Dear design office,

We supply switchgear to panel builders. Many now ask us for a three-pole fuse disconnector for cylindrical 22 x 58 links (IEC 60269-2), to protect motors and feeders. We expect to sell 50,000 a year as a mid-priced product. One- and two-pole versions may follow, and we won't pay for new tools for them.

It sits on a 35 x 7.5 mm top-hat rail (IEC 60715), snaps on by hand and comes off with a screwdriver. Closed, it may be 120 mm wide, 140 mm high and 90 mm deep, and weigh 700 g without links. The cabinet cover has a 46 mm high window centred on the rail; its sheet lies between 45 and 50 mm in front of the rail's lips.

Ratings are 690 V AC, 50 Hz, 100 A, 6 kV impulse and 50 kA behind gG links, to IEC 60947-3. It is never opened under load. Copper cables of 4 to 50 mm² arrive from above and below, are tightened from the front at 3.5 N m, and must withstand a 236 N pull. The cabinet is indoors, at up to 40 °C.

Electricians change links by hand, without tools. All three poles must open together with no more than 80 N, and a link must be dead before it can be taken out. Somebody will pull at one end only, with 120 N; nothing may break. Wired, it must be IP20. The front must show which link has melted, from 230 to 690 V, without a supply of its own.

We are a plastics moulding and metal stamping shop. Assembly is by hand at benches, so we want no loose wiring to route.

Regards,
Product management

---

**What the cabinet and the electrician ask for**

Three things shape the product: a 58 mm link has to pass through a 46 mm window, 100 A has to cross contacts that open by hand, and one pole has to serve every version. The mechanical loads are 120 N at one end of the handles, 3.5 N m on each terminal and 236 N on each cable.

**Three like poles instead of one block**

A single case for three poles would need new tools for each pole count. Moulded along the rail, it would also be about 100 mm deep, and half a degree of draft would cost 0.9 mm a side. I make one pole 35 mm wide and use it three times, for 105 mm. Neighbouring side walls of 1.8 mm put 3.6 mm of plastic between phases. Knurled 3 mm pins join the cases, and the same pins tie the handles.

**Getting a 58 mm link through a 46 mm window**

An upright link can't be pulled straight forward, because it is longer than the window. A link that points forward would fit through. But with the case's back wall behind it, its front cap would lie about 46 to 62 mm in front of the rail, so live jaws would stand in the window.

I therefore put the link in a tilting carrier. Shut, it leans 25° forward; a swing of 55° brings it to 80°, and it slides out endways. The pocket then still slopes 10° down into the case, so a link that is let go stays in, though friction means it must be pushed home. An upright start would need 80° of swing for the same result.

The pivot lies beside the link's middle, 9.2 mm in front of its axis. Opening moves the upper cap forward and the lower cap back and up, so one movement breaks both ends. The lower jaws point 25° back from upright and the upper ones 25° down from forward, to suit these paths. I estimate that both caps are free at about 17°. A drum on the handle runs 0.4 mm inside the case's hood and keeps fingers out until about 32°. Fully open, the sleeve's back bars the way to the upper jaws and an apron covers the lower ones.

A moulded arm, 1.2 mm thick and 8 mm wide, snaps over one rib to hold the carrier shut and over a second to hold it open.

**Copper for current, steel for force**

Phosphor bronze jaws would spring well but conduct about a seventh as well as copper. Copper jaws alone lose their grip when warm. I use both metals: silver-plated copper strip, 1.6 mm thick, for the current and a U spring of 0.7 mm stainless 301 over the jaws for the force.

The narrowest section in the current path is the 18 mm wide tail: 100 A / (18 x 1.6 mm²) = 3.5 A/mm². The upper jaws have a corner cut off, so that they stay 6 mm from a link sliding past. That still leaves about 11 mm of width at each contact line, or 35 mm² for the pair.

At an estimated 30 N a jaw, four jaws with greased friction of 0.2 drag with 24 N. They act about 24 mm from the pivot, and the finger pulls along the swing at about 45 mm, so a pole needs about 13 N. Springs of 0.8 mm would press with 30 x (0.8 / 0.7)³ = 45 N a jaw, which is too much for the handles.

**A terminal for 4 to 50 mm²**

A screw pressing straight on the strands would push a 4 mm² cable aside. Instead, a steel cage draws the cable against the copper tail. A 50 mm² conductor of 19 wires is about 9.2 mm across, but a fine-wire one can be thicker than 10.2 mm, so the cage opens to 11.5 mm. It closes by 11.1 mm, until the tail's edges meet its round corners 0.4 mm off the floor. A strand of a seven-wire 4 mm² cable is 0.85 mm thick, so it is still squeezed.

The M8 x 1 screw gives about 3.5 / (0.2 x 0.008) = 2.2 kN. Its head lies 5.5 mm behind the front face, under a 6 mm hole, out of a finger's reach.

**Showing a melted link without a supply**

A neon lamp and a 680 kΩ resistor lie in series across the link. A sound link shorts them. A melted one leaves about (230 − 60) / 680,000 = 0.25 mA at 230 V and 0.9 mA at 690 V, where the resistor gives off about 0.6 W. An electronic indicator would need a board and more joints. Here two bronze leaves touch the caps and hold the soldered parts, so no wire has to be routed. The assembly goes into the handle from the side, and a red lens closes the room and covers the front window.

**Holding the rail**

Fixed hooks reach 3 mm behind the upper lip. A sliding acetal latch in each outer pole reaches 2 mm behind the lower one. Its shoulder is placed so that the spring still presses it on a rail 0.3 mm under size. It moves 3.5 mm, and a screwdriver levers it down.

**What the tools ask of the shapes**

At 150,000 poles a year, moulds and progressive dies pay.

- The shell and cover are PA6-GF30 V0. A thermoset resists heat better, but weighs about a third more for the same walls, which would use up most of the mass margin, and it wouldn't allow the carrier's bending arm. The halves are drawn along the rail, so hooks, recess and ribs are plain profiles with 0.5° of draft. Slides form the shell's cable mouths, vents and key holes.
- The carrier is the same nylon. Its mould parts down the middle, with slides for the link's pocket and the lamp window.
- The latch is moulded in acetal and the lens in red polycarbonate.
- The contacts, U springs, cages and lamp leaves are stamped and bent. The screws and pins are cold headed, and the latch springs are coiled.
- I buy the lamps, resistors and tubular rivets.

The shell's walls run on for 8.5 mm under the cover's skirt. With the 1.5 mm thickness of that wall, the path through the seam is 10 mm.

**Building it at a bench**

1. Push a U spring on each contact, slip a cage on its tail and run in the screw. Lay both sets into the shell and grease the jaws.
2. Solder the lamp, resistor and leaves on a jig, press them into the carrier and snap in the lens.
3. Lay the carrier in open, then swing it shut.
4. In outer poles, slide in the latch with its spring.
5. Close the cover and set four rivets.
6. Press the poles together on their joining and tie pins, then test with links.

**Check against the request**

- Size: met, against 120 mm, 140 mm and 90 mm. It is 105 mm wide, 126.7 mm high and 80 mm deep when closed, and 130.2 mm high with the latches down. The handles swing out to about 91 mm in front of the rail.
- Mass: met on calculation, at about 0.6 kg without links against 0.7 kg; to be weighed.
- Rail: met on dimensions. Snap and release forces are to be tested.
- Cover window: met when shut, as the 45 mm nose has 0.5 mm above and below. It isn't surely met when open: the handle clears the lower edge by only 0.15 mm, and a cover that sits high will touch it. The carrier's plate and chin must be cut back by 0.35 mm before release, to leave 0.5 mm there too.
- Links: met on dimensions. The pocket is 22.5 mm for a 22.2 mm cap. Open, the link stands about 11 mm in front of the nose, with 12.8 mm between neighbours; whether fingers grip it well there is to be tried.
- Cables: the range is met on dimensions, with ferrules on 4 mm² fine wire. Its bare strands are thinner than the 0.4 mm left when closed, so the instructions ask for the ferrules. The 236 N pull is to be tested. The 3.5 N m isn't met yet: even with stiff ends, 2.2 kN puts about 2,200 x 21 / 8 / (13 x 2² / 6) = 670 MPa in the cage's 2 mm floor, and C45 that isn't hardened yields well below that. The cages must be hardened and tempered, and then tested at this torque. The cage has no apron, so it must be undone fully before a cable goes in; otherwise the cable can lie behind it, loose and live. The rail latch below and the back wall above leave no room for one. The cages are shipped open, and the instructions ask for a tug at each tightened cable, but that doesn't remove the hazard. It stays open until a device in the cable mouth, such as a flap, shuts the space behind a half-closed cage.
- 690 V, 100 A, 6 kV, 50 kA and 40 °C: to be tested. I estimate 38 W of heat with links.
- Opening together: met, by the two tie pins.
- Opening force: to be tested. Three poles with greased jaws need about 40 N along the swing, or 50 N if pulled straight forward, and the catches add to that, against the 80 N allowed. That leaves (80 − 50) / 3 = 10 N a catch, which arms of dry, stiff nylon may exceed, so the whole force must be measured. With 45 N a jaw, the poles would need 50 x 45 / 30 = 75 N and leave under 2 N a catch. Contact heating and 50 kA must be tested with the softer springs. Dry jaws, with friction of 0.4 or more, could still take 50 x 0.4 / 0.2 = 100 N or more and would miss the target, so the grease is part of the design, and how long it lasts in warm jaws must be tested too.
- 120 N at one end: to be tested. The bridge that ties the handle to its left stub is the weak place. At 3.7 mm thick it would carry an estimated 100 MPa, close to the strength of damp PA6-GF30. It is therefore 5.2 mm thick and carries at most about 100 x 3.7 / 5.2 = 71 MPa, whichever way it bends.
- Dead before removal: met. Both caps have left their jaws at about 17° of swing, and the drum keeps fingers off the link until about 32°.
- IP20: to be tested, shut and open. Between about 32° and 45° of swing a finger can reach the link while its gaps to the jaws are only 3 to 5.5 mm. The load is off and the carrier doesn't rest there. The jaws are still live, but 3 mm of air holds about 4 kV, while 690 V peaks at 690 x 1.41 = 973 V. Only a surge in that moment could jump to the link, but 6 kV is asked for, so this point isn't closed. A longer drum would block the link's way out, so a moving shutter must keep fingers out until 45°; it isn't in the model yet.
- Melted link shown: missed in part. By calculation the lamp lights, but only with a load connected, because its current returns through it. A motor that runs on with two phases can keep the voltage across the melted link too low to light it. Is that enough for you, or should we plan for dearer links with strikers, and a flag in the handle for them to push?
- One- and two-pole versions: met, with the same pieces.
- Mid price: not costed. Pieces, tools and bench time have to be priced before release.

The model that follows doesn't have such a flag. Its release waits for your answer on the lamp, and for the changes and tests named above.

design.py (build123d, millimetres) builds the pieces and their assembly, and ends with product, the parts list, where each made piece names the folder of its shop programs. Its other words: bodies: what moves as one, the first standing still; joins: how the copies of a body hold; joints: a tree, each at 0 in the pose drawn; after: joints that move first; holds_by: the pair that keeps a setting, or hand, or load; flexible: thin and springy; stops: copies that meet at the end of a range; couples: gears, screws, belts and cables; followers: pushed along until they touch; springs: their two ends; order: each copy with the way it comes from, and how far; show: about six seconds of the product at work; stands: false if it is held, hung or bolted down; mounted: what a wall, door or bench holds; set: formed after fitting; comes_out: pulls right out; prop: only held or worked on; bends: pressed aside as the other moves; limbs: a latch, tab or flap that bends as part of its piece; yearly: how many are made in a year; spec: the ratings, loads, sizes and flows of such a product; tools: tool points with their payload. Part 1 of 2:

FILE: design.py
"""Three-pole DIN-rail fuse disconnector for 22 x 58 links, with blown-fuse lamps.

The rail runs along x and its lips lie on y = 0; the handles face +y. Side profiles are drawn in (y, z).
"""
from math import copysign, cos, radians, sin, sqrt, tan

from build123d import *


def turned(point, angle, origin=(0, 0)):
    """A point of a side profile, turned about the origin of its own frame and set down at origin."""
    c, s = cos(radians(angle)), sin(radians(angle))
    return origin[0] + c * point[0] - s * point[1], origin[1] + s * point[0] + c * point[1]


# Case
PITCH = 35
SIDE = PITCH / 2
BACK, BOTTOM, TOP = -5, 4, 124.5
BEVEL_DEPTH, BEVEL_HEIGHT = 6, 3.5
COLLAR_HEIGHT, COLLAR_FOOT, COLLAR_TOP = 2.2, 18.4, 15.8
COLLAR_FRONT = 21.8
SEAM, SEAM_GAP = -7, 0.15  # between shell and cover
SEAM_TOP, SEAM_SLANT, SEAM_HOOK = 119.2, 0.8, 95
PARTING = 12.5  # of the moulds, at the inner faces of the hooks
LAND, LAND_STEP = 0.1, 74
WALL, RIB = 2.6, 1.6
SKIRT, LAP_PLAY = 1.05, 0.05  # the shell's wall runs on under the cover's skirt: 10 of creepage through the seam
DRAFT, CORNER = 0.5, 2.6
INSIDE = SIDE - 1.8  # inner face of a side wall
VENT, VENT_LENGTH, VENT_Y = 2, 22, (26, 30, 34, 38)

# Foot for the top-hat rail 35 x 7.5, IEC 60715
RAIL_Z, RAIL, RAIL_SCATTER = 73.9, 35, 0.3
RECESS, RECESS_BEVEL = 35.5, 1.3
RECESS_HIGH = RAIL_Z + RAIL / 2
RECESS_LOW = RECESS_HIGH - RECESS
LIP_SLOT, HOOK_REACH = 1.3, 3
CHANNEL, CHANNEL_STEP_Z, CHANNEL_DEEP = 10.4, 37.3, 1
GUIDE_BEVEL, GUIDE_ROUND = 4.1, 3
GUIDE_WALL, GROOVE_Y, GROOVE_Z = 1.9, -2.6, (7, 52)
SEAT_RIB_X, SEAT_RIB_Y, SEAT_RIB_Z = -1, -1.8, (19.8, 22.2)
END_RIB_X, END_RIB_Y, END_RIB_Z = -3, -0.8, (4.8, 6.3)

# Latch
LATCH_WIDTH, LATCH_LENGTH, LATCH_RAMP = 20.2, 58.8, 3.4
LATCH_WALL, LATCH_PLAY, LATCH_TRAVEL = 1.5, 0.2, 3.5
LATCH_FRONT = -LAND - LATCH_PLAY / 2
LATCH_SHOULDER = RECESS_HIGH - RAIL + RAIL_SCATTER + 0.1  # the spring presses it on the narrowest rail's edge
LATCH_TIP, LEAD_IN = 0.4, 40
RUNNER_X, RUNNER_Z = 12.2, (11, 51)
TOOL_WIDTH, TOOL_Z, TOOL_DEPTH, TOOL_ROUND = 10.6, (3.6, 17), 2.6, 1.2
BLADE_WIDTH, BLADE_Z, BLADE_DEPTH = 9, (1.2, 2.6), 2
PEEP_WIDTH, PEEP_Z = 2.6, (31.2, 35.2)
COIL_X, COIL_Y = 3, -1.25
COIL_D, COIL_WIRE, COIL_LENGTH = 4.2, 0.6, 14.5

# Nose for the 46 mm panel window, DIN 43880
SHOULDER, NOSE_FRONT, HOOD_FRONT, HANDLE_FRONT = 44, 60, 71, 75
NOSE_HEIGHT = 45
NOSE_LOW, NOSE_HIGH = RAIL_Z - NOSE_HEIGHT / 2, RAIL_Z + NOSE_HEIGHT / 2
SILL, HOOD_EDGE, HOOD_RAMP = NOSE_LOW - 5, 82.6, 24  # the ramp under the hood's edge pushes a proud link home

# Link 22 x 58, IEC 60269-2
CAP_D, CAP_LENGTH = 22.2, 16
LINK_D, LINK_LENGTH = 21.2, 58

# Carrier, about its pivot with z along the link; open, the pocket slopes down into the case
PIVOT, LEAN, SWING = (41.5, NOSE_LOW + 4.5), 25, 55
HOOD_R = NOSE_HIGH - PIVOT[1]
DRUM_R = HOOD_R - WALL - 0.4  # the drum keeps the hood shut until both caps have left their jaws
STUB_D, STUB_COLLAR, PIVOT_HOLE, STAY_Y = 4.05, 6.5, 4.25, 1
CARRIER_SIDE, CARRIER_WALL = INSIDE - 0.25, 1.8
AXIS_Y, LINK_Z, BORE, SLEEVE_D = -9.2, 2.7, 22.5, 26.4
SEAT_Z, SLEEVE_BACK = LINK_Z - LINK_LENGTH / 2, AXIS_Y - SLEEVE_D / 2
FLOOR_Y, FLOOR_Z = -1, SEAT_Z - CARRIER_WALL
SHIELD_X, SHIELD_Y, SHIELD_TOP = 10.3, -16, 30.2  # the sleeve's back passes between the jaws and, open, bars the way to them
CHEEK = [(3, -11.5), (-11, -11.5), (-24, -25), (-24, 5), (-12, 18), (3, 18)]  # the sleeve's sides, between the clips
PLATE_Y, PLATE_STEP, PLATE_END = (1.5, 5.1), 2.7, -20
FACE, CHIN, LIP_TOP = 23, (6.4, 8.7), 93  # open, the chin clears a panel cover whose face is 7 off the shoulder
DETENT_R, DETENT_ANGLE = 35.6, 254
DETENT_NOSE, DETENT_ARM, DETENT_WIDTH = 4, 1.2, 8
CATCH_R, CATCH_LEAD = 37.6, 2.8  # the ribs that the detent drops behind

# Terminals for cable of 4 to 50 mm2, IEC 60947-1
COPPER, COPPER_BEND, STRIP_PLAY, TAIL_WIDTH = 1.6, 1.6, 0.15, 18
CAGE, CAGE_BEND, CAGE_INSIDE, CAGE_LENGTH = 2, 3, 21, 13  # the tail sinks into the round corners until it is 0.4 off the floor
CAGE_OPENING, CAGE_TRAVEL, CAGE_PLAY, ROOF_GAP = 11.5, 11.1, 0.3, 1
CAGE_BACK, CAGE_RIB, CAGE_RIB_Y = CHANNEL_DEEP + WALL, 2, (14.8, 19.3)
TAIL_BACK = CAGE_BACK + CAGE + CAGE_OPENING
TAIL_Y, TAIL_FRONT = TAIL_BACK + COPPER / 2, TAIL_BACK + COPPER
SERRATION, SERRATION_DEPTH, SERRATION_PITCH = (10, 1), 0.2, 4
THREAD, THREAD_PITCH, SCREW_LENGTH = 8, 1, 17.2
HEAD_D, HEAD_HEIGHT, KEY, KEY_DEPTH = 12, 2.6, 4, 3  # socket for a hexagon key 4, ISO 2936
ACCESS_D, WELL, WELL_Y = 6, 9.4, TAIL_FRONT + SCREW_LENGTH + HEAD_HEIGHT + CAGE_PLAY  # the heads lie 5.5 under the shoulder
MOUTH_DEPTH, FUNNEL = 6, 3.8
TERMINAL_Z = (BOTTOM + MOUTH_DEPTH + CAGE_LENGTH / 2, TOP - MOUTH_DEPTH - CAGE_LENGTH / 2)
CAGE_END, OUTWARD = CAGE_LENGTH / 2 + CAGE_PLAY, (-1, 1)

# Contacts, about the middle of the clip's floor with z along the jaws
RIB_OFF = (RIB + STRIP_PLAY) / 2  # from a strip to the middle of the rib that holds it
JAW_WIDTH, JAW_LENGTHS, FLARE, FLARE_ANGLE = 13, (15.7, 20), 2.6, 40
JAW_RELIEF = [(JAW_WIDTH / 2, 12.6), (3, 17.6), (-0.7, 19.2), (-0.7, 26)]  # cut off the upper jaws, which stay 6 from a link that slides past
TOE, NECK = 10, 7.5
BAND, BAND_BEND, BAND_WIDTH, BAND_LENGTH = 0.7, 3.2, 10, 14  # clip spring
TILTS = (25, -90 - LEAN)
GRIPS = ((AXIS_Y - 3.5, -20.4), (AXIS_Y + 4.5, 25.7))  # where the flares begin, in the carrier: well past the link's axis
CLIPS = [(tilt, turned((0, -length), tilt, turned(grip, -LEAN, PIVOT))) for tilt, length, grip in zip(TILTS, JAW_LENGTHS, GRIPS)]
KNEES = [turned((-NECK - (COPPER_BEND + COPPER / 2) * tan(radians(abs(tilt) / 2)), -COPPER / 2), tilt, at) for tilt, at in CLIPS]

# Blown-fuse lamp and its series resistor, across the link, in a room of the handle that the lens shuts from the side
FRONT_WALL = FACE - CARRIER_WALL
LAMP_ROOM = [(4.1, 10.5), (FRONT_WALL, 10.5), (FRONT_WALL, 27.5), (16, 27.5), (16, 32), (10.5, 34.3), (4.1, 35.6)]
WEB_X, BED_X, DIVIDER_Y = 6, 2.1, 12.7
BRIDGE_Y, BRIDGE_Z, BRIDGE_ROOT = 7.6, (11.8, 20.6), 2  # between the leaves' slots; it ties the handle to the left cheek and stub
LEAF, LEAF_BEND, LEAF_WIDTH = 0.25, 0.5, 3.5
BARRIER_END = LINK_Z + LINK_LENGTH / 2 - CAP_LENGTH - 10  # the long leaf passes behind this wall 10 short of the upper cap
LEAF_SLOTS = [[(-2, -17.5), (3.5, -17.5), (3.6, 0.5), (5, 11.6), (3.8, 11.6), (3.3, BARRIER_END), (2.2, BARRIER_END), (2.2, -4), (-2, -7)],
              [(1, 20.7), (5, 20.7), (5, 33.6), (1, 33.6)]]
TAG_Y, TAG_END, TAG_TOOTH = (8, 12), WEB_X - 0.2, 0.25
LAMP_D, LAMP_LENGTH, LAMP_LEAD, LAMP_AT = 4, 10, 0.4, (15.6, 19)
RESISTOR_D, RESISTOR_LENGTH, RESISTOR_LEAD, RESISTOR_AT = 4, 11, 0.6, (9.8, 19)
LENS_WALL, LENS_SKIRT, PANE_WIDTH, WINDOW, BARB = 1.2, 6, 14, 7, 0.5
LID = [(BRIDGE_Y, LAMP_ROOM[0][1]), *LAMP_ROOM[1:], (LAMP_ROOM[0][0], BRIDGE_Z[1]), (BRIDGE_Y, BRIDGE_Z[1])]

# Rivets, sunk so that those of two poles stay apart, and set with a slim-nosed punch
RIVETS = [(7.4, 27.6), (8, 98), (37.6, 100), (37.6, 26.7)]
RIVET_D, RIVET_WALL, RIVET_HEAD, RIVET_GRIP = 3, 0.5, 4.5, 28.2
RIVET_HOLE, COUNTERBORE, RIVET_SEAT = 3.1, 5.6, RIVET_GRIP / 2
BOSS_D, SPIGOT_D, SOCKET_D, SPIGOT_LENGTH = 7.6, 5.2, 5.3, 7.5

# Pins that join the poles and tie the handles; only the crests of their straight knurl, 3.1 across, bite
PIN_D, PIN_HOLE, PIN_LENGTH, PIN_POINT, PIN_PLAY = 3, 2.97, 16, 0.4, 0.3
PIN_FLOOR = SIDE - PIN_LENGTH / 2 - PIN_PLAY
JOINS, TIE = [(7.4, 33.6), (13, 85)], (19.2, 30.5)


def mirrored(half):
    return [(-a, b) for a, b in reversed(half)] + half


def in_clip(points, tilt, at):
    return [turned((y - at[0], z - at[1]), -tilt) for y, z in points]


# Middle lines of the bent strips, corner by corner
JAW_X, BAND_X, CAGE_X = (CAP_D + COPPER) / 2, (CAP_D + BAND) / 2 + COPPER, (CAGE_INSIDE + CAGE) / 2
JAW_LINES = [mirrored([(JAW_X, -COPPER / 2), (JAW_X, length), turned((0, FLARE), -FLARE_ANGLE, (JAW_X, length))]) for length in JAW_LENGTHS]
BAND_LINE = mirrored([(BAND_X, -COPPER - BAND / 2), (BAND_X - 0.1, BAND_LENGTH)])
TAIL_LINES = [[(TOE, -COPPER / 2), *in_clip([knee, (TAIL_Y, knee[1]), (TAIL_Y, z + out * CAGE_LENGTH / 2)], *clip)]
              for knee, z, out, clip in zip(KNEES, TERMINAL_Z, OUTWARD, CLIPS)]
CAGE_FLOOR, INNER_ROOF = -COPPER - CAGE_OPENING - CAGE / 2, ROOF_GAP + CAGE / 2
OUTER_ROOF = INNER_ROOF + CAGE + 0.05
ROOF_END, CAGE_TOP = CAGE_INSIDE / 2 - CAGE_BEND, OUTER_ROOF + CAGE / 2
CAGE_LINE = [(ROOF_END, INNER_ROOF), (-CAGE_X, INNER_ROOF), (-CAGE_X, CAGE_FLOOR), (CAGE_X, CAGE_FLOOR),
             (CAGE_X, OUTER_ROOF), (-ROOF_END, OUTER_ROOF)]
LEAF_Y = AXIS_Y + (CAP_D + LEAF) / 2 - 0.05
LONG_LEAF, SHORT_LEAF = [[(TAG_Y[1] + 1, root[1]), root, (LEAF_Y, touch), (LEAF_Y + 1, touch - 2.5)]
                         for root, touch in (((4.35, 10.7), -13.5), ((3.6, 32.7), 24.2))]
TAG_EDGE = [(LEAF_WIDTH / 2, 0), (TAG_END - 2.4, 0), (TAG_END - 1.8, TAG_TOOTH), (TAG_END - 0.8, 0), (TAG_END, 0)]
TAG = [(x, TAG_Y[1] + tooth) for x, tooth in TAG_EDGE] + [(x, TAG_Y[0] - tooth) for x, tooth in reversed(TAG_EDGE)]


def outline(*points):
    with BuildSketch() as sketch:
        with BuildLine():
            Polyline(*points, close=True)
        make_face()
    return sketch.sketch


def patch(ys, zs):
    return outline((ys[0], zs[0]), (ys[1], zs[0]), (ys[1], zs[1]), (ys[0], zs[1]))


def disc(at, d):
    with BuildSketch() as sketch:
        with Locations(at):
            Circle(d / 2)
    return sketch.sketch


def rib(start, end, width=RIB):
    with BuildSketch() as sketch:
        SlotCenterPoint((Vector(start) + Vector(end)) / 2, end, width)
    return sketch.sketch


def arch(across, front):
    """The section of the carrier's sleeve: a half round about the link's axis, with straight sides up to front."""
    r = across / 2
    with BuildSketch() as sketch:
        with BuildLine():
            Polyline((r, AXIS_Y), (r, front), (-r, front), (-r, AXIS_Y))
            ThreePointArc((-r, AXIS_Y), (0, AXIS_Y - r), (r, AXIS_Y))
        make_face()
    return sketch.sketch


def drafted(profile, start, *ends, angle=DRAFT):
    """A side profile drawn along x from start to each end, narrowing as it goes."""
    plane, prisms = Plane.YZ.offset(start), []
    for end in ends:
        with BuildPart() as prism:
            extrude(plane * profile, end - start, dir=(1, 0, 0))
            draft(prism.faces().sort_by(Axis.X)[1:-1], plane, angle * copysign(1, end - start))
        prisms.append(prism.part)
    return prisms


def hollow(profile, start, *ends):
    """The same, widening: the room that a core leaves."""
    return drafted(profile, start, *ends, angle=-DRAFT)


def bent_strip(plane, line, width, thickness, radius):
    with BuildPart() as strip:
        with BuildSketch(plane):
            with BuildLine():
                FilletPolyline(*line, radius=radius + thickness / 2)
            trace(line_width=thickness)
        extrude(amount=width / 2, both=True)
    return strip.part


def lead(line, d):
    with BuildPart() as wire:
        with BuildLine(Plane.YZ) as path:
            FilletPolyline(*line, radius=1.5 * d)
        with BuildSketch(Plane((0, *line[0]), z_dir=(0, 0, 1))):
            Circle(d / 2)
        sweep(path=path.line)
    return wire.part


def case_profile():
    hood = [(y, PIVOT[1] + sqrt(HOOD_R**2 - (y - PIVOT[0])**2)) for y in (HOOD_FRONT - 6, NOSE_FRONT, SHOULDER)]
    with BuildSketch() as profile:
        with BuildLine():
            ThreePointArc(*hood)
            Polyline(hood[-1], (SHOULDER, TOP), (BACK + BEVEL_DEPTH, TOP), (BACK, TOP - BEVEL_HEIGHT), (BACK, RECESS_HIGH),
                     (0, RECESS_HIGH), (0, CHANNEL_STEP_Z), (CHANNEL_DEEP, CHANNEL_STEP_Z), (CHANNEL_DEEP, BOTTOM),
                     (SHOULDER, BOTTOM), (SHOULDER, NOSE_LOW), (NOSE_FRONT - 4, NOSE_LOW), (NOSE_FRONT, NOSE_LOW + 6),
                     (NOSE_FRONT, RAIL_Z - 4), (HOOD_FRONT, HOOD_EDGE - 2), (HOOD_FRONT, HOOD_EDGE + 2), hood[0])
        make_face()
        fillet([v for v in profile.vertices() if v.X > SHOULDER - 1 and not SILL < v.Y < NOSE_HIGH + 1], CORNER)
    return profile.sketch


def case_room(wall):
    """The inside of a case half, with the opening for the carrier; the hood's end is the stop when shut."""
    sill, edge = (SHOULDER - 1, SILL), (HOOD_FRONT, HOOD_EDGE)
    with BuildSketch() as room:
        add(case_profile())
        offset(amount=-wall, kind=Kind.INTERSECTION)
        add(outline(turned((0, -6), -LEAN, sill), sill, (HANDLE_FRONT, SILL), turned((2, 0), -HOOD_RAMP, edge),
                    turned((-8, 0), -HOOD_RAMP, edge), (SHOULDER - 4, PIVOT[1])))
    return room.sketch


def lap_zone():
    """What the shell keeps of its walls under the cover's skirt."""
    with BuildSketch() as lap:
        add(case_room(SKIRT + LAP_PLAY))
        add(outline((SHOULDER - 5, SILL - 3), (HANDLE_FRONT, SILL - 3), (HANDLE_FRONT, NOSE_HIGH + 4), PIVOT), mode=Mode.SUBTRACT)
    return drafted(lap.sketch, SEAM, SEAM_GAP - INSIDE)


def back_wall_zone(gap):
    """What the shell keeps of the back beyond the seam: the cover's corner, hook and guide are let into it."""
    hook, guide, edge = SEAM_GAP - PARTING, SEAM_GAP - CHANNEL, -SIDE - 1
    with BuildPart() as zone:
        with BuildSketch(Plane.XZ.offset(1 - BACK)):
            add(outline((SEAM, SEAM_TOP), (edge, SEAM_TOP - SEAM_SLANT), (edge, SEAM_HOOK + 0.1), (hook, SEAM_HOOK),
                        (hook, RECESS_HIGH - 0.4), (edge, RECESS_HIGH - 0.5), (edge, RECESS_LOW + 0.5), (guide, RECESS_LOW + 0.4),
                        (guide, 0), (SEAM, 0)))
            if gap:
                offset(amount=gap, kind=Kind.INTERSECTION)
        extrude(amount=1 - BACK + CHANNEL_DEEP + WALL - 0.5 + gap, dir=(0, 1, 0))
    return zone.part


def case_half(side, wall, rim):
    """The tray that shell (side 1) and cover (side -1) start from."""
    parting, outside = side * PARTING, side * SIDE
    collar_back = BACK + BEVEL_DEPTH * (1 + COLLAR_HEIGHT / BEVEL_HEIGHT)
    with BuildPart() as half:
        add(drafted(case_profile(), parting, outside, rim))
        with BuildSketch(Plane.XY.offset(TOP - 0.3)):  # collar round the upper cable mouth
            add(patch((-COLLAR_FOOT / 2, COLLAR_FOOT / 2), (BACK + BEVEL_DEPTH, COLLAR_FRONT + 1)))
        with BuildSketch(Plane.XY.offset(TOP + COLLAR_HEIGHT)):
            add(patch((-COLLAR_TOP / 2, COLLAR_TOP / 2), (collar_back, COLLAR_FRONT)))
        loft(ruled=True)
        with BuildSketch(mode=Mode.PRIVATE) as guide:  # latch guide, grooved inside and cored outside
            add(outline((BACK, BOTTOM), (GUIDE_WALL, BOTTOM), (GUIDE_WALL, RECESS_LOW), (-LIP_SLOT, RECESS_LOW), (BACK, RECESS_LOW - GUIDE_BEVEL)))
            fillet(guide.vertices().sort_by_distance((BACK, BOTTOM))[0], GUIDE_ROUND)
        add(drafted(guide.sketch, parting, outside, side * CHANNEL))
        add(hollow(patch((GROOVE_Y, -LAND), GROOVE_Z), parting, side * CHANNEL), mode=Mode.SUBTRACT)
        add(hollow(patch((BACK + GUIDE_WALL, 0), GROOVE_Z), side * (PARTING + GUIDE_WALL), outside), mode=Mode.SUBTRACT)
        add(hollow(case_room(wall), side * INSIDE, rim), mode=Mode.SUBTRACT)
        add(hollow(disc(PIVOT, PIVOT_HOLE), side * INSIDE, outside), mode=Mode.SUBTRACT)
    return half.part


def fittings(side):
    """What both halves carry: the rail hook, bosses, and low ribs that guide cages and contacts."""
    wall, strip_edge = side * INSIDE, side * (TAIL_WIDTH / 2 + STRIP_PLAY)
    tip = RECESS_HIGH - HOOK_REACH
    parts = drafted(outline((BACK, tip), (-LIP_SLOT - 0.6, tip), (-LIP_SLOT, tip + 1), (-LIP_SLOT, RECESS_HIGH + 1),
                            (BACK, RECESS_HIGH + 1)), side * PARTING, side * SIDE)
    for at in RIVETS:
        parts += drafted(disc(at, BOSS_D), wall, SEAM)
    for at in JOINS:
        parts += drafted(disc(at, PIN_D + 2 * RIB + 0.2), wall, side * (PIN_FLOOR - RIB))
    for z, out, clip in zip(TERMINAL_Z, OUTWARD, CLIPS):
        inner, outer = z - out * (CAGE_END + 2.6), z + out * (CAGE_LENGTH / 2 + MOUTH_DEPTH - WALL + side * CAGE_PLAY)
        for y in CAGE_RIB_Y:  # upright, so that air rises beside the cage; their raised ends hold it against the cable's pull
            ys = (y - CAGE_RIB / 2, y + CAGE_RIB / 2)
            parts += drafted(patch(ys, (inner, outer)), wall, side * (CAGE_X + CAGE / 2 + CAGE_PLAY))
            for zs in ((inner, z - out * CAGE_END), (z + out * CAGE_END, outer)):
                parts += drafted(patch(ys, zs), wall, strip_edge)
        parts += drafted(rib(turned((TOE - 1, 0.5), *clip), turned((TOE - 1, -COPPER - 0.5), *clip)), wall, strip_edge)
    return parts


def end_openings(out):
    """The funnel for the cable and the vents, in the bottom (out -1) or the top (1)."""
    face, start = (BOTTOM, TERMINAL_Z[0] - CAGE_END) if out < 0 else (TOP, TERMINAL_Z[1] + CAGE_END)
    rim, inner_face = face + out * (COLLAR_HEIGHT + 1), Plane.XY.offset(face - out * WALL)
    with BuildPart() as openings:
        with BuildSketch(inner_face):
            with Locations([(0, y) for y in VENT_Y]):
                Rectangle(VENT_LENGTH, VENT)
        extrude(amount=abs(rim - face) + WALL, dir=(0, 0, out), taper=-2 * DRAFT)
        for z, wider, funnel in ((start, 0, 0), (rim, 0.1, FUNNEL)):
            with BuildSketch(Plane.XY.offset(z)):
                add(patch((SEAM - wider, wider - SEAM), (TAIL_BACK - CAGE_OPENING - wider, TAIL_BACK + funnel)))
        loft(ruled=True)
    return openings.part


def side_holes(side):
    """Rivet holes with their counterbores, and blind holes for the joining pins."""
    holes = []
    for at in RIVETS:
        holes += hollow(disc(at, RIVET_HOLE), side * PARTING, SIDE, -SIDE)
        holes += hollow(disc(at, COUNTERBORE), side * RIVET_SEAT, side * SIDE)
    return holes + [pin_hole(at, side) for at in JOINS]


def pin_hole(at, side):
    return extrude(Plane.YZ.offset(side * PIN_FLOOR) * disc(at, PIN_HOLE), PIN_LENGTH, dir=(side, 0, 0), mode=Mode.PRIVATE)


def toe_slot(clip, *ends):
    """Middle lines of the ribs before and behind a contact's toe."""
    starts = (JAW_WIDTH / 2 + 1, RIB_OFF), (BAND_WIDTH / 2 + 1, -COPPER - RIB_OFF)
    return [(turned(start, *clip), turned((end, start[1]), *clip)) for start, end in zip(starts, ends)]


def band_post(clip):
    return turned((0, -COPPER - BAND - RIB_OFF), *clip)


def shell_ribs():
    """Middle lines of the tall ribs that hold the contacts, stop the upper cage and stop the carrier."""
    beside, (lower, upper) = COPPER / 2 + RIB_OFF, [z for _, z in KNEES]
    ribs = toe_slot(CLIPS[0], 15.5) + toe_slot(CLIPS[1], 14.2, 16.4)
    ribs += [(band_post(CLIPS[0]), RIVETS[3]), (band_post(CLIPS[1]), (1, RECESS_HIGH + 1.2))]  # behind the clip springs
    ribs += [((TAIL_Y - 3.5, lower - 0.3), (TAIL_Y + 2, lower + beside + 0.2)),  # on the tails
             (RIVETS[1], (TAIL_Y + 5, upper - beside)), (RIVETS[1], (BACK + 1.2, RIVETS[1][1])),
             ((RIVETS[2][0], upper + beside), (TAIL_Y + 2.5, upper + beside))]
    ribs += [((BACK + 1.2, z), (CAGE_BACK - RIB / 2, z)) for z in (TERMINAL_Z[1] - 2.5, TERMINAL_Z[1] + 3)]
    stop = [turned((SLEEVE_BACK - RIB / 2 + 0.1, z), -LEAN - SWING, PIVOT) for z in (-36.5, -12.8, -25)]
    return ribs + [stop[:2], (stop[2], (JOINS[1][0], RECESS_HIGH + 0.5))]  # stop when open, and its strut


def make_shell():
    with BuildPart() as shell:
        add(case_half(1, WALL, -SIDE))
        beyond_seam = extrude(Plane.YZ.offset(SEAM) * patch((BACK - 1, HANDLE_FRONT), (0, TOP + 5)), SIDE, dir=(-1, 0, 0), mode=Mode.PRIVATE)
        add(beyond_seam - back_wall_zone(0) - lap_zone(), mode=Mode.SUBTRACT)
        add(fittings(1))
        bevel = outline((BACK - RECESS_BEVEL, RECESS_HIGH - RECESS_BEVEL), (BACK + 2 * RECESS_BEVEL, RECESS_HIGH - RECESS_BEVEL),
                        (BACK - RECESS_BEVEL, RECESS_HIGH + 2 * RECESS_BEVEL))
        add(hollow(bevel, PARTING, -SIDE), mode=Mode.SUBTRACT)  # between the hooks
        add(drafted(patch((-LAND, 1), (RECESS_LOW - 1, RECESS_HIGH + 1)), PARTING, SIDE))  # stepped land for the rail
        add(drafted(patch((-LAND, 1), (RECESS_LOW - 1, LAND_STEP)), PARTING, CHANNEL))
        for x, y, zs in ((SEAT_RIB_X, SEAT_RIB_Y, SEAT_RIB_Z), (END_RIB_X, END_RIB_Y, END_RIB_Z)):
            add(drafted(patch((y, CHANNEL_DEEP + 1), zs), PARTING, x))
        for line in shell_ribs():
            add(drafted(rib(*line), INSIDE, -DETENT_WIDTH / 2))
        for (_, z), ys, below in ((RIVETS[0], (WALL, RIVETS[0][0]), 3.5), (RIVETS[2], (WELL_Y, SHOULDER - 1), 2.5),
                                  (RIVETS[3], (WELL_Y, SHOULDER - 1), 4.5)):  # webs from bosses to walls
            add(drafted(patch(ys, (z - below, z + 2.5)), INSIDE, SEAM))
        for angle in (DETENT_ANGLE - CATCH_LEAD, DETENT_ANGLE - SWING + CATCH_LEAD):  # catches, shut and open
            y, z = turned((CATCH_R, 0), angle - LEAN, PIVOT)
            add(drafted(rib((y, z), (WALL, z)), INSIDE, -DETENT_WIDTH / 2))
        for z, out, back in zip(TERMINAL_Z, OUTWARD, (CHANNEL_DEEP, BACK)):
            stop, mouth, end = z - out * (CAGE_END + RIB / 2), z + out * CAGE_END, z + out * (CAGE_END + MOUTH_DEPTH - 1.8)
            add(drafted(rib((back + 1.2, stop), (TAIL_BACK - RIB_OFF, stop)), INSIDE, SEAM))  # stop for the cable
            add(drafted(patch((CAGE_BACK - 0.5, CAGE_BACK + CAGE), (mouth, end)), INSIDE, -TAIL_WIDTH / 2))  # the funnel's walls
            add(drafted(outline((TAIL_BACK, mouth), (TAIL_FRONT, mouth), (TAIL_FRONT + FUNNEL / 2, end), (TAIL_BACK + 1, end)), INSIDE, -TAIL_WIDTH / 2))
            for way in (1, -1):  # the screw's well, whose ends keep the head down
                add(drafted(patch((WELL_Y, SHOULDER - 1), (z + way * WELL / 2, z + way * (WELL / 2 + RIB))), INSIDE, -HEAD_D / 2))
            add(end_openings(out), mode=Mode.SUBTRACT)
        with BuildSketch(Plane.XZ.offset(-SHOULDER)):  # holes for the key
            with Locations([(0, z) for z in TERMINAL_Z]):
                Circle(ACCESS_D / 2)
        extrude(amount=WALL, mode=Mode.SUBTRACT)
        add(side_holes(1), mode=Mode.SUBTRACT)
        for at in RIVETS:  # sockets for the cover's spigots
            add(hollow(disc(at, SOCKET_D), SEAM + SPIGOT_LENGTH + 0.3, SEAM), mode=Mode.SUBTRACT)
    return shell.part


def make_cover():
    with BuildPart() as cover:
        add(case_half(-1, SKIRT, SEAM))
        split(bisect_by=Plane.YZ.offset(SEAM), keep=Keep.BOTTOM)
        plate = extrude(Plane.YZ * case_room(WALL - 0.2), PITCH, dir=(-1, 0, 0), mode=Mode.PRIVATE)
        add(back_wall_zone(SEAM_GAP) - plate, mode=Mode.SUBTRACT)
        add(fittings(-1))
        for clip in CLIPS:  # these hold the contacts' other edges
            for line in toe_slot(clip, TOE + 1, TOE + 1):
                add(drafted(rib(*line), -INSIDE, SEAM))
        for y in VENT_Y:  # the skirt is notched over the vents
            for zs in ((BOTTOM - 1, BOTTOM + WALL), (TOP - WALL, TOP + 1)):
                add(hollow(patch((y - VENT / 2, y + VENT / 2), zs), -VENT_LENGTH / 2, SEAM), mode=Mode.SUBTRACT)
        for at in RIVETS:  # spigots locate the cover and lengthen the creepage path to the rivets
            add(drafted(disc(at, SPIGOT_D), SEAM, SEAM + SPIGOT_LENGTH))
        add(side_holes(-1), mode=Mode.SUBTRACT)
    return cover.part


def link_bore(length=85):
    """The link's pocket in the carrier: round at the back, flat on the handle's plate."""
    seat = Plane.XY.offset(SEAT_Z)
    with BuildPart() as bore:
        with BuildSketch(seat):
            add(arch(BORE, AXIS_Y + BORE / 2))
        extrude(amount=length, dir=(0, 0, 1))
        draft(bore.faces().sort_by(Axis.Z)[1:-1], seat, -DRAFT)
    return bore.part


def lamp_room():
    """The room for lamp and resistor, with their bed, the slots for the leaves and the sockets for their tags."""
    with BuildPart() as room:
        add(hollow(outline(*LAMP_ROOM), WEB_X, -SIDE))
        for z, above in ((LONG_LEAF[0][1], 4.5), (SHORT_LEAF[0][1], 3.2)):
            add(drafted(patch((PLATE_Y[0], TAG_Y[1] + RIB), (z - RIB, z + above)), WEB_X, BED_X), mode=Mode.SUBTRACT)
            add(hollow(patch((TAG_Y[0] + 0.5, TAG_Y[1] - 0.5), (z - LEAF / 2, z + 1)), WEB_X, BED_X))
            extrude(Plane.YZ.offset(BED_X) * patch(TAG_Y, (z - LEAF / 2, z + LEAF / 2)), WEB_X - BED_X, dir=(1, 0, 0))
        add(drafted(rib((PLATE_Y[0], LAMP_AT[1]), (LAMP_AT[0] + LAMP_D / 2, LAMP_AT[1])), WEB_X, BED_X), mode=Mode.SUBTRACT)
        add(drafted(patch((PLATE_Y[0], BRIDGE_Y), BRIDGE_Z), WEB_X, -SIDE), mode=Mode.SUBTRACT)
        fillet([e for e in room.edges() if abs(e.center().X - BED_X) + abs(e.center().Y - BRIDGE_Y) < 0.1], BRIDGE_ROOT)
        divider = rib(*[(DIVIDER_Y, LAMP_AT[1] + end * LAMP_D) for end in (1, -1)])
        add(drafted(divider, WEB_X, LENS_WALL - CARRIER_SIDE), mode=Mode.SUBTRACT)
        for slot in LEAF_SLOTS:
            add(hollow(outline(*slot), BED_X - 0.1, -SIDE))
    return room.part


def lamp_window(length=CARRIER_WALL):
    with BuildPart() as window:
        with Locations((0, FRONT_WALL, LAMP_AT[1])):
            Box(WINDOW, length, WINDOW, align=(Align.CENTER, Align.MIN, Align.CENTER))
    return window.part


def handle_profile():
    """Plate, chin, face, finger lip and drum; the lip stands upright before the hood's end."""
    back, front = HOOD_FRONT - PIVOT[0], HANDLE_FRONT - PIVOT[0]
    lip = [turned(point, LEAN) for point in ((front, LIP_TOP - PIVOT[1]), (back + 1, LIP_TOP - PIVOT[1]),
                                             (back, HOOD_EDGE + 3 - PIVOT[1]), (back, sqrt(DRUM_R**2 - back**2)))]
    drum = [(y, sqrt(DRUM_R**2 - y**2)) for y in (PLATE_Y[1], PLATE_Y[0])]
    brow = (FACE, (front - FACE * cos(radians(LEAN))) / sin(radians(LEAN)))
    with BuildSketch() as handle:
        with BuildLine():
            Polyline(drum[1], (PLATE_Y[0], BARRIER_END), (PLATE_STEP, BARRIER_END), (PLATE_STEP, CHEEK[0][1]),
                     (PLATE_Y[1], CHEEK[0][1]), (PLATE_Y[1], 1), CHIN, (FACE, CHIN[1]), brow, *lip)
            ThreePointArc(lip[-1], *drum)
        make_face()
        fillet([v for v in handle.vertices() if v.X > FRONT_WALL or v.Y > HOOD_R], 1)
    return handle.sketch


def make_carrier():
    nose = turned((DETENT_R, 0), DETENT_ANGLE)
    arm = rib((SLEEVE_BACK + RIB, FLOOR_Z + DETENT_ARM / 2), nose, DETENT_ARM)
    shield = outline((SLEEVE_BACK - 1, FLOOR_Z), (FLOOR_Y, FLOOR_Z), (FLOOR_Y, SEAT_Z + 0.1), (SHIELD_Y, SEAT_Z + 0.1),
                     (SHIELD_Y, SHIELD_TOP), (SLEEVE_BACK - 1, SHIELD_TOP))
    apron = patch(PLATE_Y, (PLATE_END, CHEEK[0][1] + 1))  # between an empty pocket and the lower jaws
    stay = rib((STAY_Y, 0), (STAY_Y, BRIDGE_Z[0]), CARRIER_WALL)  # from a stub's collar up to the bridge
    with BuildPart() as carrier:
        with BuildSketch(Plane.XY.offset(FLOOR_Z - 1)):  # sleeve, with windows for both clips
            add(arch(SLEEVE_D, PLATE_Y[1]))
        extrude(amount=LINK_LENGTH + 5, dir=(0, 0, 1))
        add(Part() + drafted(outline(*CHEEK), 0, SIDE, -SIDE) + drafted(shield, 0, SHIELD_X, -SHIELD_X), mode=Mode.INTERSECT)
        add(drafted(handle_profile(), 0, CARRIER_SIDE, -CARRIER_SIDE) + drafted(apron, 0, SHIELD_X, -SHIELD_X))
        for side in (1, -1):
            add(drafted(disc((0, 0), STUB_D), side * BORE / 2, side * (SIDE - 0.2)))
            add(drafted(disc((-RIB, 0), STUB_COLLAR), side * BORE / 2, side * CARRIER_SIDE))
            add(drafted(stay, side * BORE / 2, side * CARRIER_SIDE))
            add(drafted(arm, 0, side * DETENT_WIDTH / 2))
            add(drafted(disc(nose, DETENT_NOSE), 0, side * DETENT_WIDTH / 2))
            add([pin_hole(TIE, side), *hollow(disc(TIE, PIN_D - 0.6), 0, side * SIDE)], mode=Mode.SUBTRACT)
        add(hollow(outline(*LAMP_ROOM), WEB_X + CARRIER_WALL, SIDE), mode=Mode.SUBTRACT)
        for cut in (link_bore(), lamp_room(), lamp_window()):
            add(cut, mode=Mode.SUBTRACT)
    return carrier.part


def make_latch():
    half, tail, tip = LATCH_WIDTH / 2, END_RIB_Y - LATCH_PLAY, -LIP_SLOT - LATCH_TIP
    heel = (BACK + 0.1, LATCH_LENGTH - (tip - BACK - 0.1) * tan(radians(LEAD_IN)))
    coil_top, trough = SEAT_RIB_Z[1] + COIL_LENGTH, COIL_D / 2 + LATCH_PLAY
    notch = patch((SEAT_RIB_X - 1, SIDE), (SEAT_RIB_Z[0], SEAT_RIB_Z[1] + LATCH_TRAVEL))
    underside, inward = Plane.XZ.offset(-LATCH_FRONT), (0, -1, 0)
    with BuildPart() as latch:
        with BuildSketch(Plane.YZ):  # the tongue reaches behind the rail's lip; its ramp is the lead-in
            add(outline((BACK, 0), (tail, 0), (tail, RUNNER_Z[0]), (LATCH_FRONT, RUNNER_Z[0]), (LATCH_FRONT, LATCH_SHOULDER),
                        (-LIP_SLOT, LATCH_SHOULDER), (-LIP_SLOT, LATCH_LENGTH), (tip, LATCH_LENGTH), heel, (BACK, LATCH_LENGTH - LATCH_RAMP)))
        extrude(amount=half, both=True)
        draft(latch.faces().filter_by(Axis.X) + [latch.faces().sort_by(Axis.Z)[0]], underside, 2 * DRAFT)
        fillet(latch.faces().sort_by(Axis.Y)[0].edges().sort_by(Axis.Z)[0], 0.5)
        with BuildSketch(underside):  # runners
            add(patch((-RUNNER_X, RUNNER_X), RUNNER_Z))
            add(notch, mode=Mode.SUBTRACT)
        extrude(amount=LATCH_FRONT - GROOVE_Y - LATCH_PLAY, dir=inward)
        with BuildSketch(underside):  # hollow underside; the trough holds the spring compressed for fitting
            add(patch((LATCH_WALL - half, half - LATCH_WALL), (LATCH_WALL, RECESS_LOW - LATCH_WALL)))
            add(patch((-TOOL_WIDTH / 2 - 1.2, TOOL_WIDTH / 2 + 1.2), (0, TOOL_Z[1] + LATCH_WALL)), mode=Mode.SUBTRACT)
            add(patch((COIL_X - trough - 1.2, COIL_X + trough + 1.2), (SEAT_RIB_Z[1] - LATCH_WALL, coil_top + LATCH_WALL)), mode=Mode.SUBTRACT)
            add(patch((COIL_X - trough, COIL_X + trough), (SEAT_RIB_Z[1] - LATCH_PLAY, coil_top)))
        extrude(amount=LATCH_FRONT - BACK - LATCH_WALL, dir=inward, taper=2 * DRAFT, mode=Mode.SUBTRACT)
        with BuildSketch(underside):  # notch over the seat rib, whose ends are the stops
            add(notch)
        extrude(amount=LATCH_FRONT - SEAT_RIB_Y + LATCH_PLAY, dir=inward, mode=Mode.SUBTRACT)
        with Locations((0, tail, sum(BLADE_Z) / 2)):  # slot for a screwdriver from the front
            Box(BLADE_WIDTH, 2 * BLADE_DEPTH, BLADE_Z[1] - BLADE_Z[0], mode=Mode.SUBTRACT)
        with BuildPart(mode=Mode.SUBTRACT) as pocket:  # in the back of the tail
            with Locations((0, BACK, sum(TOOL_Z) / 2)):
                Box(TOOL_WIDTH, 2 * TOOL_DEPTH, TOOL_Z[1] - TOOL_Z[0])
            fillet(pocket.edges(), TOOL_ROUND)
        with Locations((COIL_X, BACK, sum(PEEP_Z) / 2)):  # window over the spring
            Box(PEEP_WIDTH, 2 * LATCH_WALL + 1, PEEP_Z[1] - PEEP_Z[0], mode=Mode.SUBTRACT)
    return latch.part


def make_latch_spring():
    with BuildPart() as spring:
        with BuildSketch():
            Circle(COIL_D / 2)
            Circle(COIL_D / 2 - COIL_WIRE, mode=Mode.SUBTRACT)
        extrude(amount=COIL_LENGTH)
    return spring.part


def contact(jaws, tail):
    with BuildPart() as part:
        add(bent_strip(Plane.XZ, jaws, JAW_WIDTH, COPPER, COPPER_BEND))
        add(bent_strip(Plane.YZ, tail, TAIL_WIDTH, COPPER, COPPER_BEND))
    return part.part


def make_lower_contact():
    return contact(JAW_LINES[0], TAIL_LINES[0])


def make_upper_contact():
    with BuildPart() as upper:
        add(contact(JAW_LINES[1], TAIL_LINES[1]))
        with BuildSketch(Plane.YZ):
            add(outline(*JAW_RELIEF, (TOE, JAW_RELIEF[-1][1])))
        extrude(amount=SIDE, both=True, mode=Mode.SUBTRACT)
    return upper.part


def make_clip_spring():
    return bent_strip(Plane.XZ, BAND_LINE, BAND_WIDTH, BAND, BAND_BEND)


def make_cage():
    with BuildPart() as cage:
        add(bent_strip(Plane.XZ, CAGE_LINE, CAGE_LENGTH, CAGE, CAGE_BEND))
        with Locations((0, 0, CAGE_TOP)):  # M8 x 1 through both layers of the roof
            Hole(THREAD / 2, CAGE_TOP)
        with BuildSketch(Plane.XY.offset(CAGE_FLOOR + CAGE / 2)):  # grooves that bite the strands
            with GridLocations(0, SERRATION_PITCH, 1, 3):
                Rectangle(*SERRATION)
        extrude(amount=-SERRATION_DEPTH, mode=Mode.SUBTRACT)
    return cage.part


def make_terminal_screw():
    with BuildPart() as screw:
        with BuildSketch():
            Circle(THREAD / 2)
        extrude(amount=SCREW_LENGTH)
        chamfer(screw.edges().sort_by(Axis.Z)[0], 0.6)
        with BuildSketch(Plane.XY.offset(SCREW_LENGTH)):
            Circle(HEAD_D / 2)
        extrude(amount=HEAD_HEIGHT)
        fillet(screw.edges().sort_by(Axis.Z)[-1], 0.5)
        with BuildSketch(Plane.XY.offset(SCREW_LENGTH + HEAD_HEIGHT)):
            RegularPolygon(KEY / 2, 6, major_radius=False)
        extrude(amount=-KEY_DEPTH, mode=Mode.SUBTRACT)
    return screw.part


def lamp_contact(line):
    with BuildPart() as leaf:
        add(bent_strip(Plane.YZ, line, LEAF_WIDTH, LEAF, LEAF_BEND))
        with BuildSketch(Plane.XY.offset(line[0][1])):  # tag, whose teeth bite into its socket
            add(outline(*TAG))
        extrude(amount=LEAF / 2, both=True)
    return leaf.part


def make_long_leaf():
    return lamp_contact(LONG_LEAF)


def make_short_leaf():
    return lamp_contact(SHORT_LEAF)


def make_lens():
    """A lid with a skirt for the lamp room; its pane lies behind the window and snaps into it."""
    inside, z, pad = LENS_WALL - CARRIER_SIDE, LAMP_AT[1], WINDOW / 2 - 0.15
    with BuildSketch() as skirt:
        add(outline(*LID))
        offset(amount=-LENS_WALL, kind=Kind.INTERSECTION, mode=Mode.SUBTRACT)
        add(patch((FRONT_WALL - 3, FACE), (0, DRUM_R)), mode=Mode.SUBTRACT)
    with BuildPart() as lens:
        add(drafted(outline(*LID), -CARRIER_SIDE, inside))
        add(drafted(skirt.sketch, -CARRIER_SIDE, LENS_SKIRT - CARRIER_SIDE))
        add(drafted(patch((FRONT_WALL - RIB, FRONT_WALL), (z - PANE_WIDTH / 2, z + PANE_WIDTH / 2)), -CARRIER_SIDE, WEB_X - 0.3))
        with BuildSketch(Plane.XY.offset(z)):
            add(outline((-pad, FRONT_WALL - BARB), (pad, FRONT_WALL - BARB), (0, FRONT_WALL + BARB), (-pad, FRONT_WALL + BARB)))
        extrude(amount=pad, both=True)
    return lens.part


def make_lamp():
    base = LAMP_LENGTH / 2
    leaf = SHORT_LEAF[0][1] - (LEAF + LAMP_LEAD) / 2 - LAMP_AT[1]
    splice = RESISTOR_AT[0] + (RESISTOR_LEAD + LAMP_LEAD) / 2 - LAMP_AT[0]
    with BuildPart() as lamp:
        Cylinder(LAMP_D / 2, LAMP_LENGTH)
        fillet(lamp.edges().sort_by(Axis.Z)[0], 1.8)
        add(lead([(1, base - 1), (1, base + 1.5), (-1, base + 4.5), (-1, leaf), (-5, leaf)], LAMP_LEAD))
        add(lead([(-1, base - 1), (-1, base + 2.5), (splice, base + 2.5), (splice, base + 6)], LAMP_LEAD))
    return lamp.part


def make_resistor():
    leaf = LONG_LEAF[0][1] + (LEAF + RESISTOR_LEAD) / 2 - RESISTOR_AT[1]
    with BuildPart() as resistor:
        Cylinder(RESISTOR_D / 2, RESISTOR_LENGTH)
        fillet(resistor.edges().filter_by(GeomType.CIRCLE), 0.8)
        add(lead([(0, RESISTOR_LENGTH), (0, leaf), (4, leaf)], RESISTOR_LEAD))
    return resistor.part


def make_fuse_link():
    with BuildPart() as body:
        Cylinder(LINK_D / 2, LINK_LENGTH - (CAP_D - LINK_D))
    return body.part


def make_fuse_cap():
    with BuildPart() as cap:
        with Locations((0, 0, (LINK_LENGTH - CAP_LENGTH) / 2)):
            Cylinder(CAP_D / 2, CAP_LENGTH)
        fillet(cap.edges().sort_by(Axis.Z)[-1], 1)
        add(make_fuse_link(), mode=Mode.SUBTRACT)
    return cap.part


def make_rivet():
    with BuildPart() as rivet:
        with Locations([(0, 0, end * (RIVET_SEAT + RIVET_WALL / 2)) for end in (1, -1)]):
            Cylinder(RIVET_HEAD / 2, RIVET_WALL)
        Cylinder(RIVET_D / 2, RIVET_GRIP)
        Hole(RIVET_D / 2 - RIVET_WALL)
    return rivet.part


def make_pin():
    with BuildPart() as pin:
        Cylinder(PIN_D / 2, PIN_LENGTH)
        chamfer(pin.edges().filter_by(GeomType.CIRCLE), PIN_POINT)
    return pin.part

POLE_X = (PITCH, 0, -PITCH)
LATCH_X, JOINT_X = (PITCH, -PITCH), (SIDE, -SIDE)

if __name__ == "__main__":
    poles = [Pos(x, 0, 0) for x in POLE_X]
    carriers = [pole * Pos(0, *PIVOT) * Rot(-LEAN, 0, 0) for pole in poles]
    clips = [pole * Pos(0, *at) * Rot(tilt, 0, 0) for pole in poles for tilt, at in CLIPS]
    terminals = [pole * Pos(0, TAIL_FRONT, z) * Rot(-90, 0, 0) for pole in poles for z in TERMINAL_Z]
    along_rail = Rot(0, 90, 0)
    shell, cover, carrier, latch, coil = make_shell(), make_cover(), make_carrier(), make_latch(), make_latch_spring()
    lower, upper, band, cage, screw = make_lower_contact(), make_upper_contact(), make_clip_spring(), make_cage(), make_terminal_screw()
    long_leaf, short_leaf, lens, lamp, resistor = make_long_leaf(), make_short_leaf(), make_lens(), make_lamp(), make_resistor()
    link, cap, rivet, pin = make_fuse_link(), make_fuse_cap(), make_rivet(), make_pin()
    assembly = Compound(children=[
        *[place * shell for place in poles],  # Shell
        *[place * cover for place in poles],  # Cover
        *[Pos(x, 0, 0) * latch for x in LATCH_X],  # Rail latch
        *[Pos(x + COIL_X, COIL_Y, SEAT_RIB_Z[1]) * coil for x in LATCH_X],  # Latch spring
        *[place * lower for place in clips[0::2]],  # Lower contact
        *[place * upper for place in clips[1::2]],  # Upper contact
        *[place * band for place in clips],  # Clip spring
        *[place * cage for place in terminals],  # Terminal cage
        *[place * screw for place in terminals],  # Terminal screw
        *[place * carrier for place in carriers],  # Carrier
        *[place * long_leaf for place in carriers],  # Long contact leaf
        *[place * short_leaf for place in carriers],  # Short contact leaf
        *[place * Pos(0, *LAMP_AT) * lamp for place in carriers],  # Neon lamp
        *[place * Pos(0, *RESISTOR_AT) * resistor for place in carriers],  # Resistor
        *[place * lens for place in carriers],  # Lens
        *[place * Pos(0, AXIS_Y, LINK_Z) * link for place in carriers],  # Fuse link
        *[place * Pos(0, AXIS_Y, LINK_Z) * Rot(flip, 0, 0) * cap for place in carriers for flip in (180, 0)],  # Fuse cap
        *[pole * Pos(0, *at) * along_rail * rivet for pole in poles for at in RIVETS],  # Rivet
        *[Pos(x, *at) * along_rail * pin for x in JOINT_X for at in JOINS],  # Joining pin
        *[Pos(x, *turned(TIE, -LEAN, PIVOT)) * along_rail * pin for x in JOINT_X],  # Tie pin
    ])

LEFT, FRONT = [-1, 0, 0], [0, 1, 0]
LINK_WAY, LINK_MIDDLE = Vector(0, *turned((0, 1), -LEAN)), turned((AXIS_Y, LINK_Z), -LEAN, PIVOT)
POLES, LATCHES = (1, 2, 3), {1: 1, 3: 2}
TERMINALS = {2 * p + end + 1: (x, z) for p, x in enumerate(POLE_X) for end, z in enumerate(TERMINAL_Z)}
ON_CARRIER = ("Carrier", "Long contact leaf", "Short contact leaf", "Neon lamp", "Resistor", "Lens")
SCREW_TURN = 360 * CAGE_TRAVEL / THREAD_PITCH
GREY = "#d5d9dc plastic"
LINK = "fuse link 22x58 gG 100 A, IEC 60269-2"
PIN = {"folder": "pin", "material": "cold-heading steel C10C", "finish": "zinc steel"}


def link_of(p):
    return [f"Fuse link-{p}", f"Fuse cap-{2 * p - 1}", f"Fuse cap-{2 * p}"]


def contact_of(terminal):
    return f"{'Lower' if terminal % 2 else 'Upper'} contact-{(terminal + 1) // 2}"


def pole_steps(p):
    """One pole, built aside. The jaws get contact grease, and the carrier goes in open and is swung shut."""
    steps = [{"put": [f"Shell-{p}"]}]
    for t, (tilt, _), out in zip((2 * p - 1, 2 * p), CLIPS, OUTWARD):
        steps += [{"group": f"contact set {t}", "steps": [
                      {"put": [contact_of(t)]},
                      {"put": [f"Clip spring-{t}"], "from": [0, *turned((0, -1), tilt)], "travel": 30},
                      {"put": [f"Terminal cage-{t}"], "from": [0, 0, out], "travel": 20},
                      {"put": [f"Terminal screw-{t}"], "from": FRONT, "travel": 10}]},
                  {"put": [f"@contact set {t}"], "from": LEFT, "travel": 40}]
    steps += [{"group": f"carrier {p}", "steps": [
                  {"put": [f"Carrier-{p}"]},
                  {"group": f"indicator {p}", "steps": [  # soldered on a jig
                      {"put": [f"Long contact leaf-{p}"]},
                      *[{"put": [f"{name}-{p}"], "from": LEFT, "travel": 10} for name in ("Resistor", "Neon lamp", "Short contact leaf")]]},
                  {"put": [f"@indicator {p}"], "from": LEFT, "travel": 30},
                  {"put": [f"Lens-{p}"], "from": LEFT, "travel": 30},
                  {"put": link_of(p), "from": LINK_WAY, "travel": 80}]},  # the user's link, which holds nothing
              {"put": [f"@carrier {p}"], "turn": {"at": [0, *PIVOT], "axis": LEFT, "angle": SWING}, "from": LEFT, "travel": 40}]
    if p in LATCHES:
        steps += [{"group": f"latch {p}", "steps": [
                      {"put": [f"Rail latch-{LATCHES[p]}"]},
                      {"put": [f"Latch spring-{LATCHES[p]}"], "from": FRONT, "travel": 10}]},
                  {"put": [f"@latch {p}"], "from": LEFT, "travel": 40}]
    return steps + [{"put": [f"Cover-{p}"], "from": LEFT, "travel": 20},
                    {"put": [f"Rivet-{4 * p - k}" for k in range(4)], "from": LEFT, "travel": 40}]


product = {
    "name": "Three-pole fuse disconnector 22 x 58",
    "yearly": 50000,
    "pieces": {
        "Shell": {"folder": "shell", "material": "PA6-GF30 V0", "finish": GREY},
        "Cover": {"folder": "cover", "material": "PA6-GF30 V0", "finish": GREY},
        "Carrier": {"folder": "carrier", "material": "PA6-GF30 V0", "finish": GREY},
        "Rail latch": {"folder": "rail_latch", "material": "acetal (POM)", "finish": "#232124 plastic"},
        "Latch spring": {"folder": "latch_spring", "material": "spring steel", "finish": "zinc steel"},
        "Lower contact": {"folder": "lower_contact", "material": "copper ETP", "finish": "silver"},
        "Upper contact": {"folder": "upper_contact", "material": "copper ETP", "finish": "silver"},
        "Clip spring": {"folder": "clip_spring", "material": "stainless spring steel 301", "finish": "stainless steel", "flexible": True},
        "Terminal cage": {"folder": "terminal_cage", "material": "steel C45", "finish": "zinc steel", "threads": [
            {"male": False, "d": THREAD, "pitch": THREAD_PITCH, "from": [0, 0, ROOF_GAP], "to": [0, 0, CAGE_TOP]}]},
        "Terminal screw": {"folder": "terminal_screw", "material": "bolt steel 23MnB4", "finish": "zinc steel", "threads": [
            {"male": True, "d": THREAD, "pitch": THREAD_PITCH, "from": [0, 0, 0], "to": [0, 0, SCREW_LENGTH - THREAD_PITCH]}]},
        "Long contact leaf": {"folder": "long_leaf", "material": "phosphor bronze", "finish": "tin", "flexible": True},
        "Short contact leaf": {"folder": "short_leaf", "material": "phosphor bronze", "finish": "tin", "flexible": True},
        "Lens": {"folder": "lens", "material": "PC V0", "finish": "clear red plastic"},
        "Neon lamp": {"bought": "neon glow lamp 4 x 10, wire ended, 90 V 0.1 W", "material": "glass", "finish": "clear", "grams": 0.3},
        "Resistor": {"bought": "metal film resistor 680k 2 W 750 V, axial 4 x 11", "material": "ceramic", "finish": "blue paint", "grams": 0.5},
        "Fuse link": {"bought": LINK, "material": "ceramic", "finish": "white ceramic", "grams": 41, "prop": True},
        "Fuse cap": {"bought": LINK, "material": "copper", "finish": "silver", "grams": 6, "prop": True},
        "Rivet": {"bought": "tubular rivet 3 x 0.5 x 30, DIN 7340, brass, grips 28.2", "material": "brass", "finish": "brass", "grams": 1, "set": True},
        "Joining pin": PIN,
        "Tie pin": PIN,
    },
    "bodies": {
        "case": [f"Shell-{p}" for p in POLES],
        "carriers": [f"{name}-{p}" for p in POLES for name in ON_CARRIER] + ["Tie pin-1", "Tie pin-2"],
        **{f"link {p}": link_of(p) for p in POLES},
        **{f"latch {n}": [f"Rail latch-{n}"] for n in LATCHES.values()},
        **{f"screw {t}": [f"Terminal screw-{t}"] for t in TERMINALS},
        **{f"cage {t}": [f"Terminal cage-{t}"] for t in TERMINALS},
    },
    "joins": [  # a rivet comes with the head that lies on the cover; only its end in the shell is rolled over
        *[[f"Rivet-{4 * p - k}", f"{half}-{p}", "stake"] for p in POLES for k in range(4) for half in ("Shell", "Cover")],
        *[[f"Joining pin-{2 * j - k}", half, "press"] for j in (1, 2) for k in (0, 1) for half in (f"Cover-{j}", f"Shell-{j + 1}")],
        *[[f"Tie pin-{j}", f"Carrier-{j + n}", "press"] for j in (1, 2) for n in (0, 1)],
        *[[f"Clip spring-{t}", contact_of(t), "clamp"] for t in TERMINALS],
        *[[f"{a}-{p}", f"{b}-{p}", how] for p in POLES for a, b, how in (
            ("Long contact leaf", "Carrier", "press"), ("Short contact leaf", "Carrier", "press"), ("Lens", "Carrier", "snap"),
            ("Resistor", "Long contact leaf", "solder"), ("Neon lamp", "Resistor", "solder"), ("Neon lamp", "Short contact leaf", "solder"))],
    ],
    "joints": [
        {"name": "open", "type": "hinge", "on": "case", "moves": "carriers", "at": [0, *PIVOT], "axis": LEFT, "range": [0, SWING],
         "holds_by": ["Carrier-1", "Shell-1"]},
        *[{"name": f"change {p}", "type": "slide", "on": "carriers", "moves": f"link {p}", "at": [x, *LINK_MIDDLE],
           "axis": LINK_WAY, "range": [0, LINK_LENGTH], "after": {"open": SWING}, "comes_out": True,
           "holds_by": "hand"} for p, x in zip(POLES, POLE_X)],  # let go, a link is meant to slide home
        *[{"name": f"release {n}", "type": "slide", "on": "case", "moves": f"latch {n}", "at": [x, COIL_Y, CHANNEL_STEP_Z],
           "axis": [0, 0, -1], "range": [0, LATCH_TRAVEL]} for n, x in enumerate(LATCH_X, 1)],
        *[{"name": f"tighten {t}", "type": "hinge", "on": "case", "moves": f"screw {t}", "at": [x, TAIL_FRONT + SCREW_LENGTH, z],
           "axis": [0, -1, 0], "range": [0, SCREW_TURN]} for t, (x, z) in TERMINALS.items()],
        *[{"name": f"clamp {t}", "type": "slide", "on": "case", "moves": f"cage {t}", "at": [x, TAIL_Y, z],
           "axis": FRONT, "range": [0, CAGE_TRAVEL]} for t, (x, z) in TERMINALS.items()],
    ],
    "couples": [{"follows": f"clamp {t}", "drive": f"tighten {t}", "ratio": THREAD_PITCH / 360,
                 "between": [f"Terminal cage-{t}", f"Terminal screw-{t}"]} for t in TERMINALS],
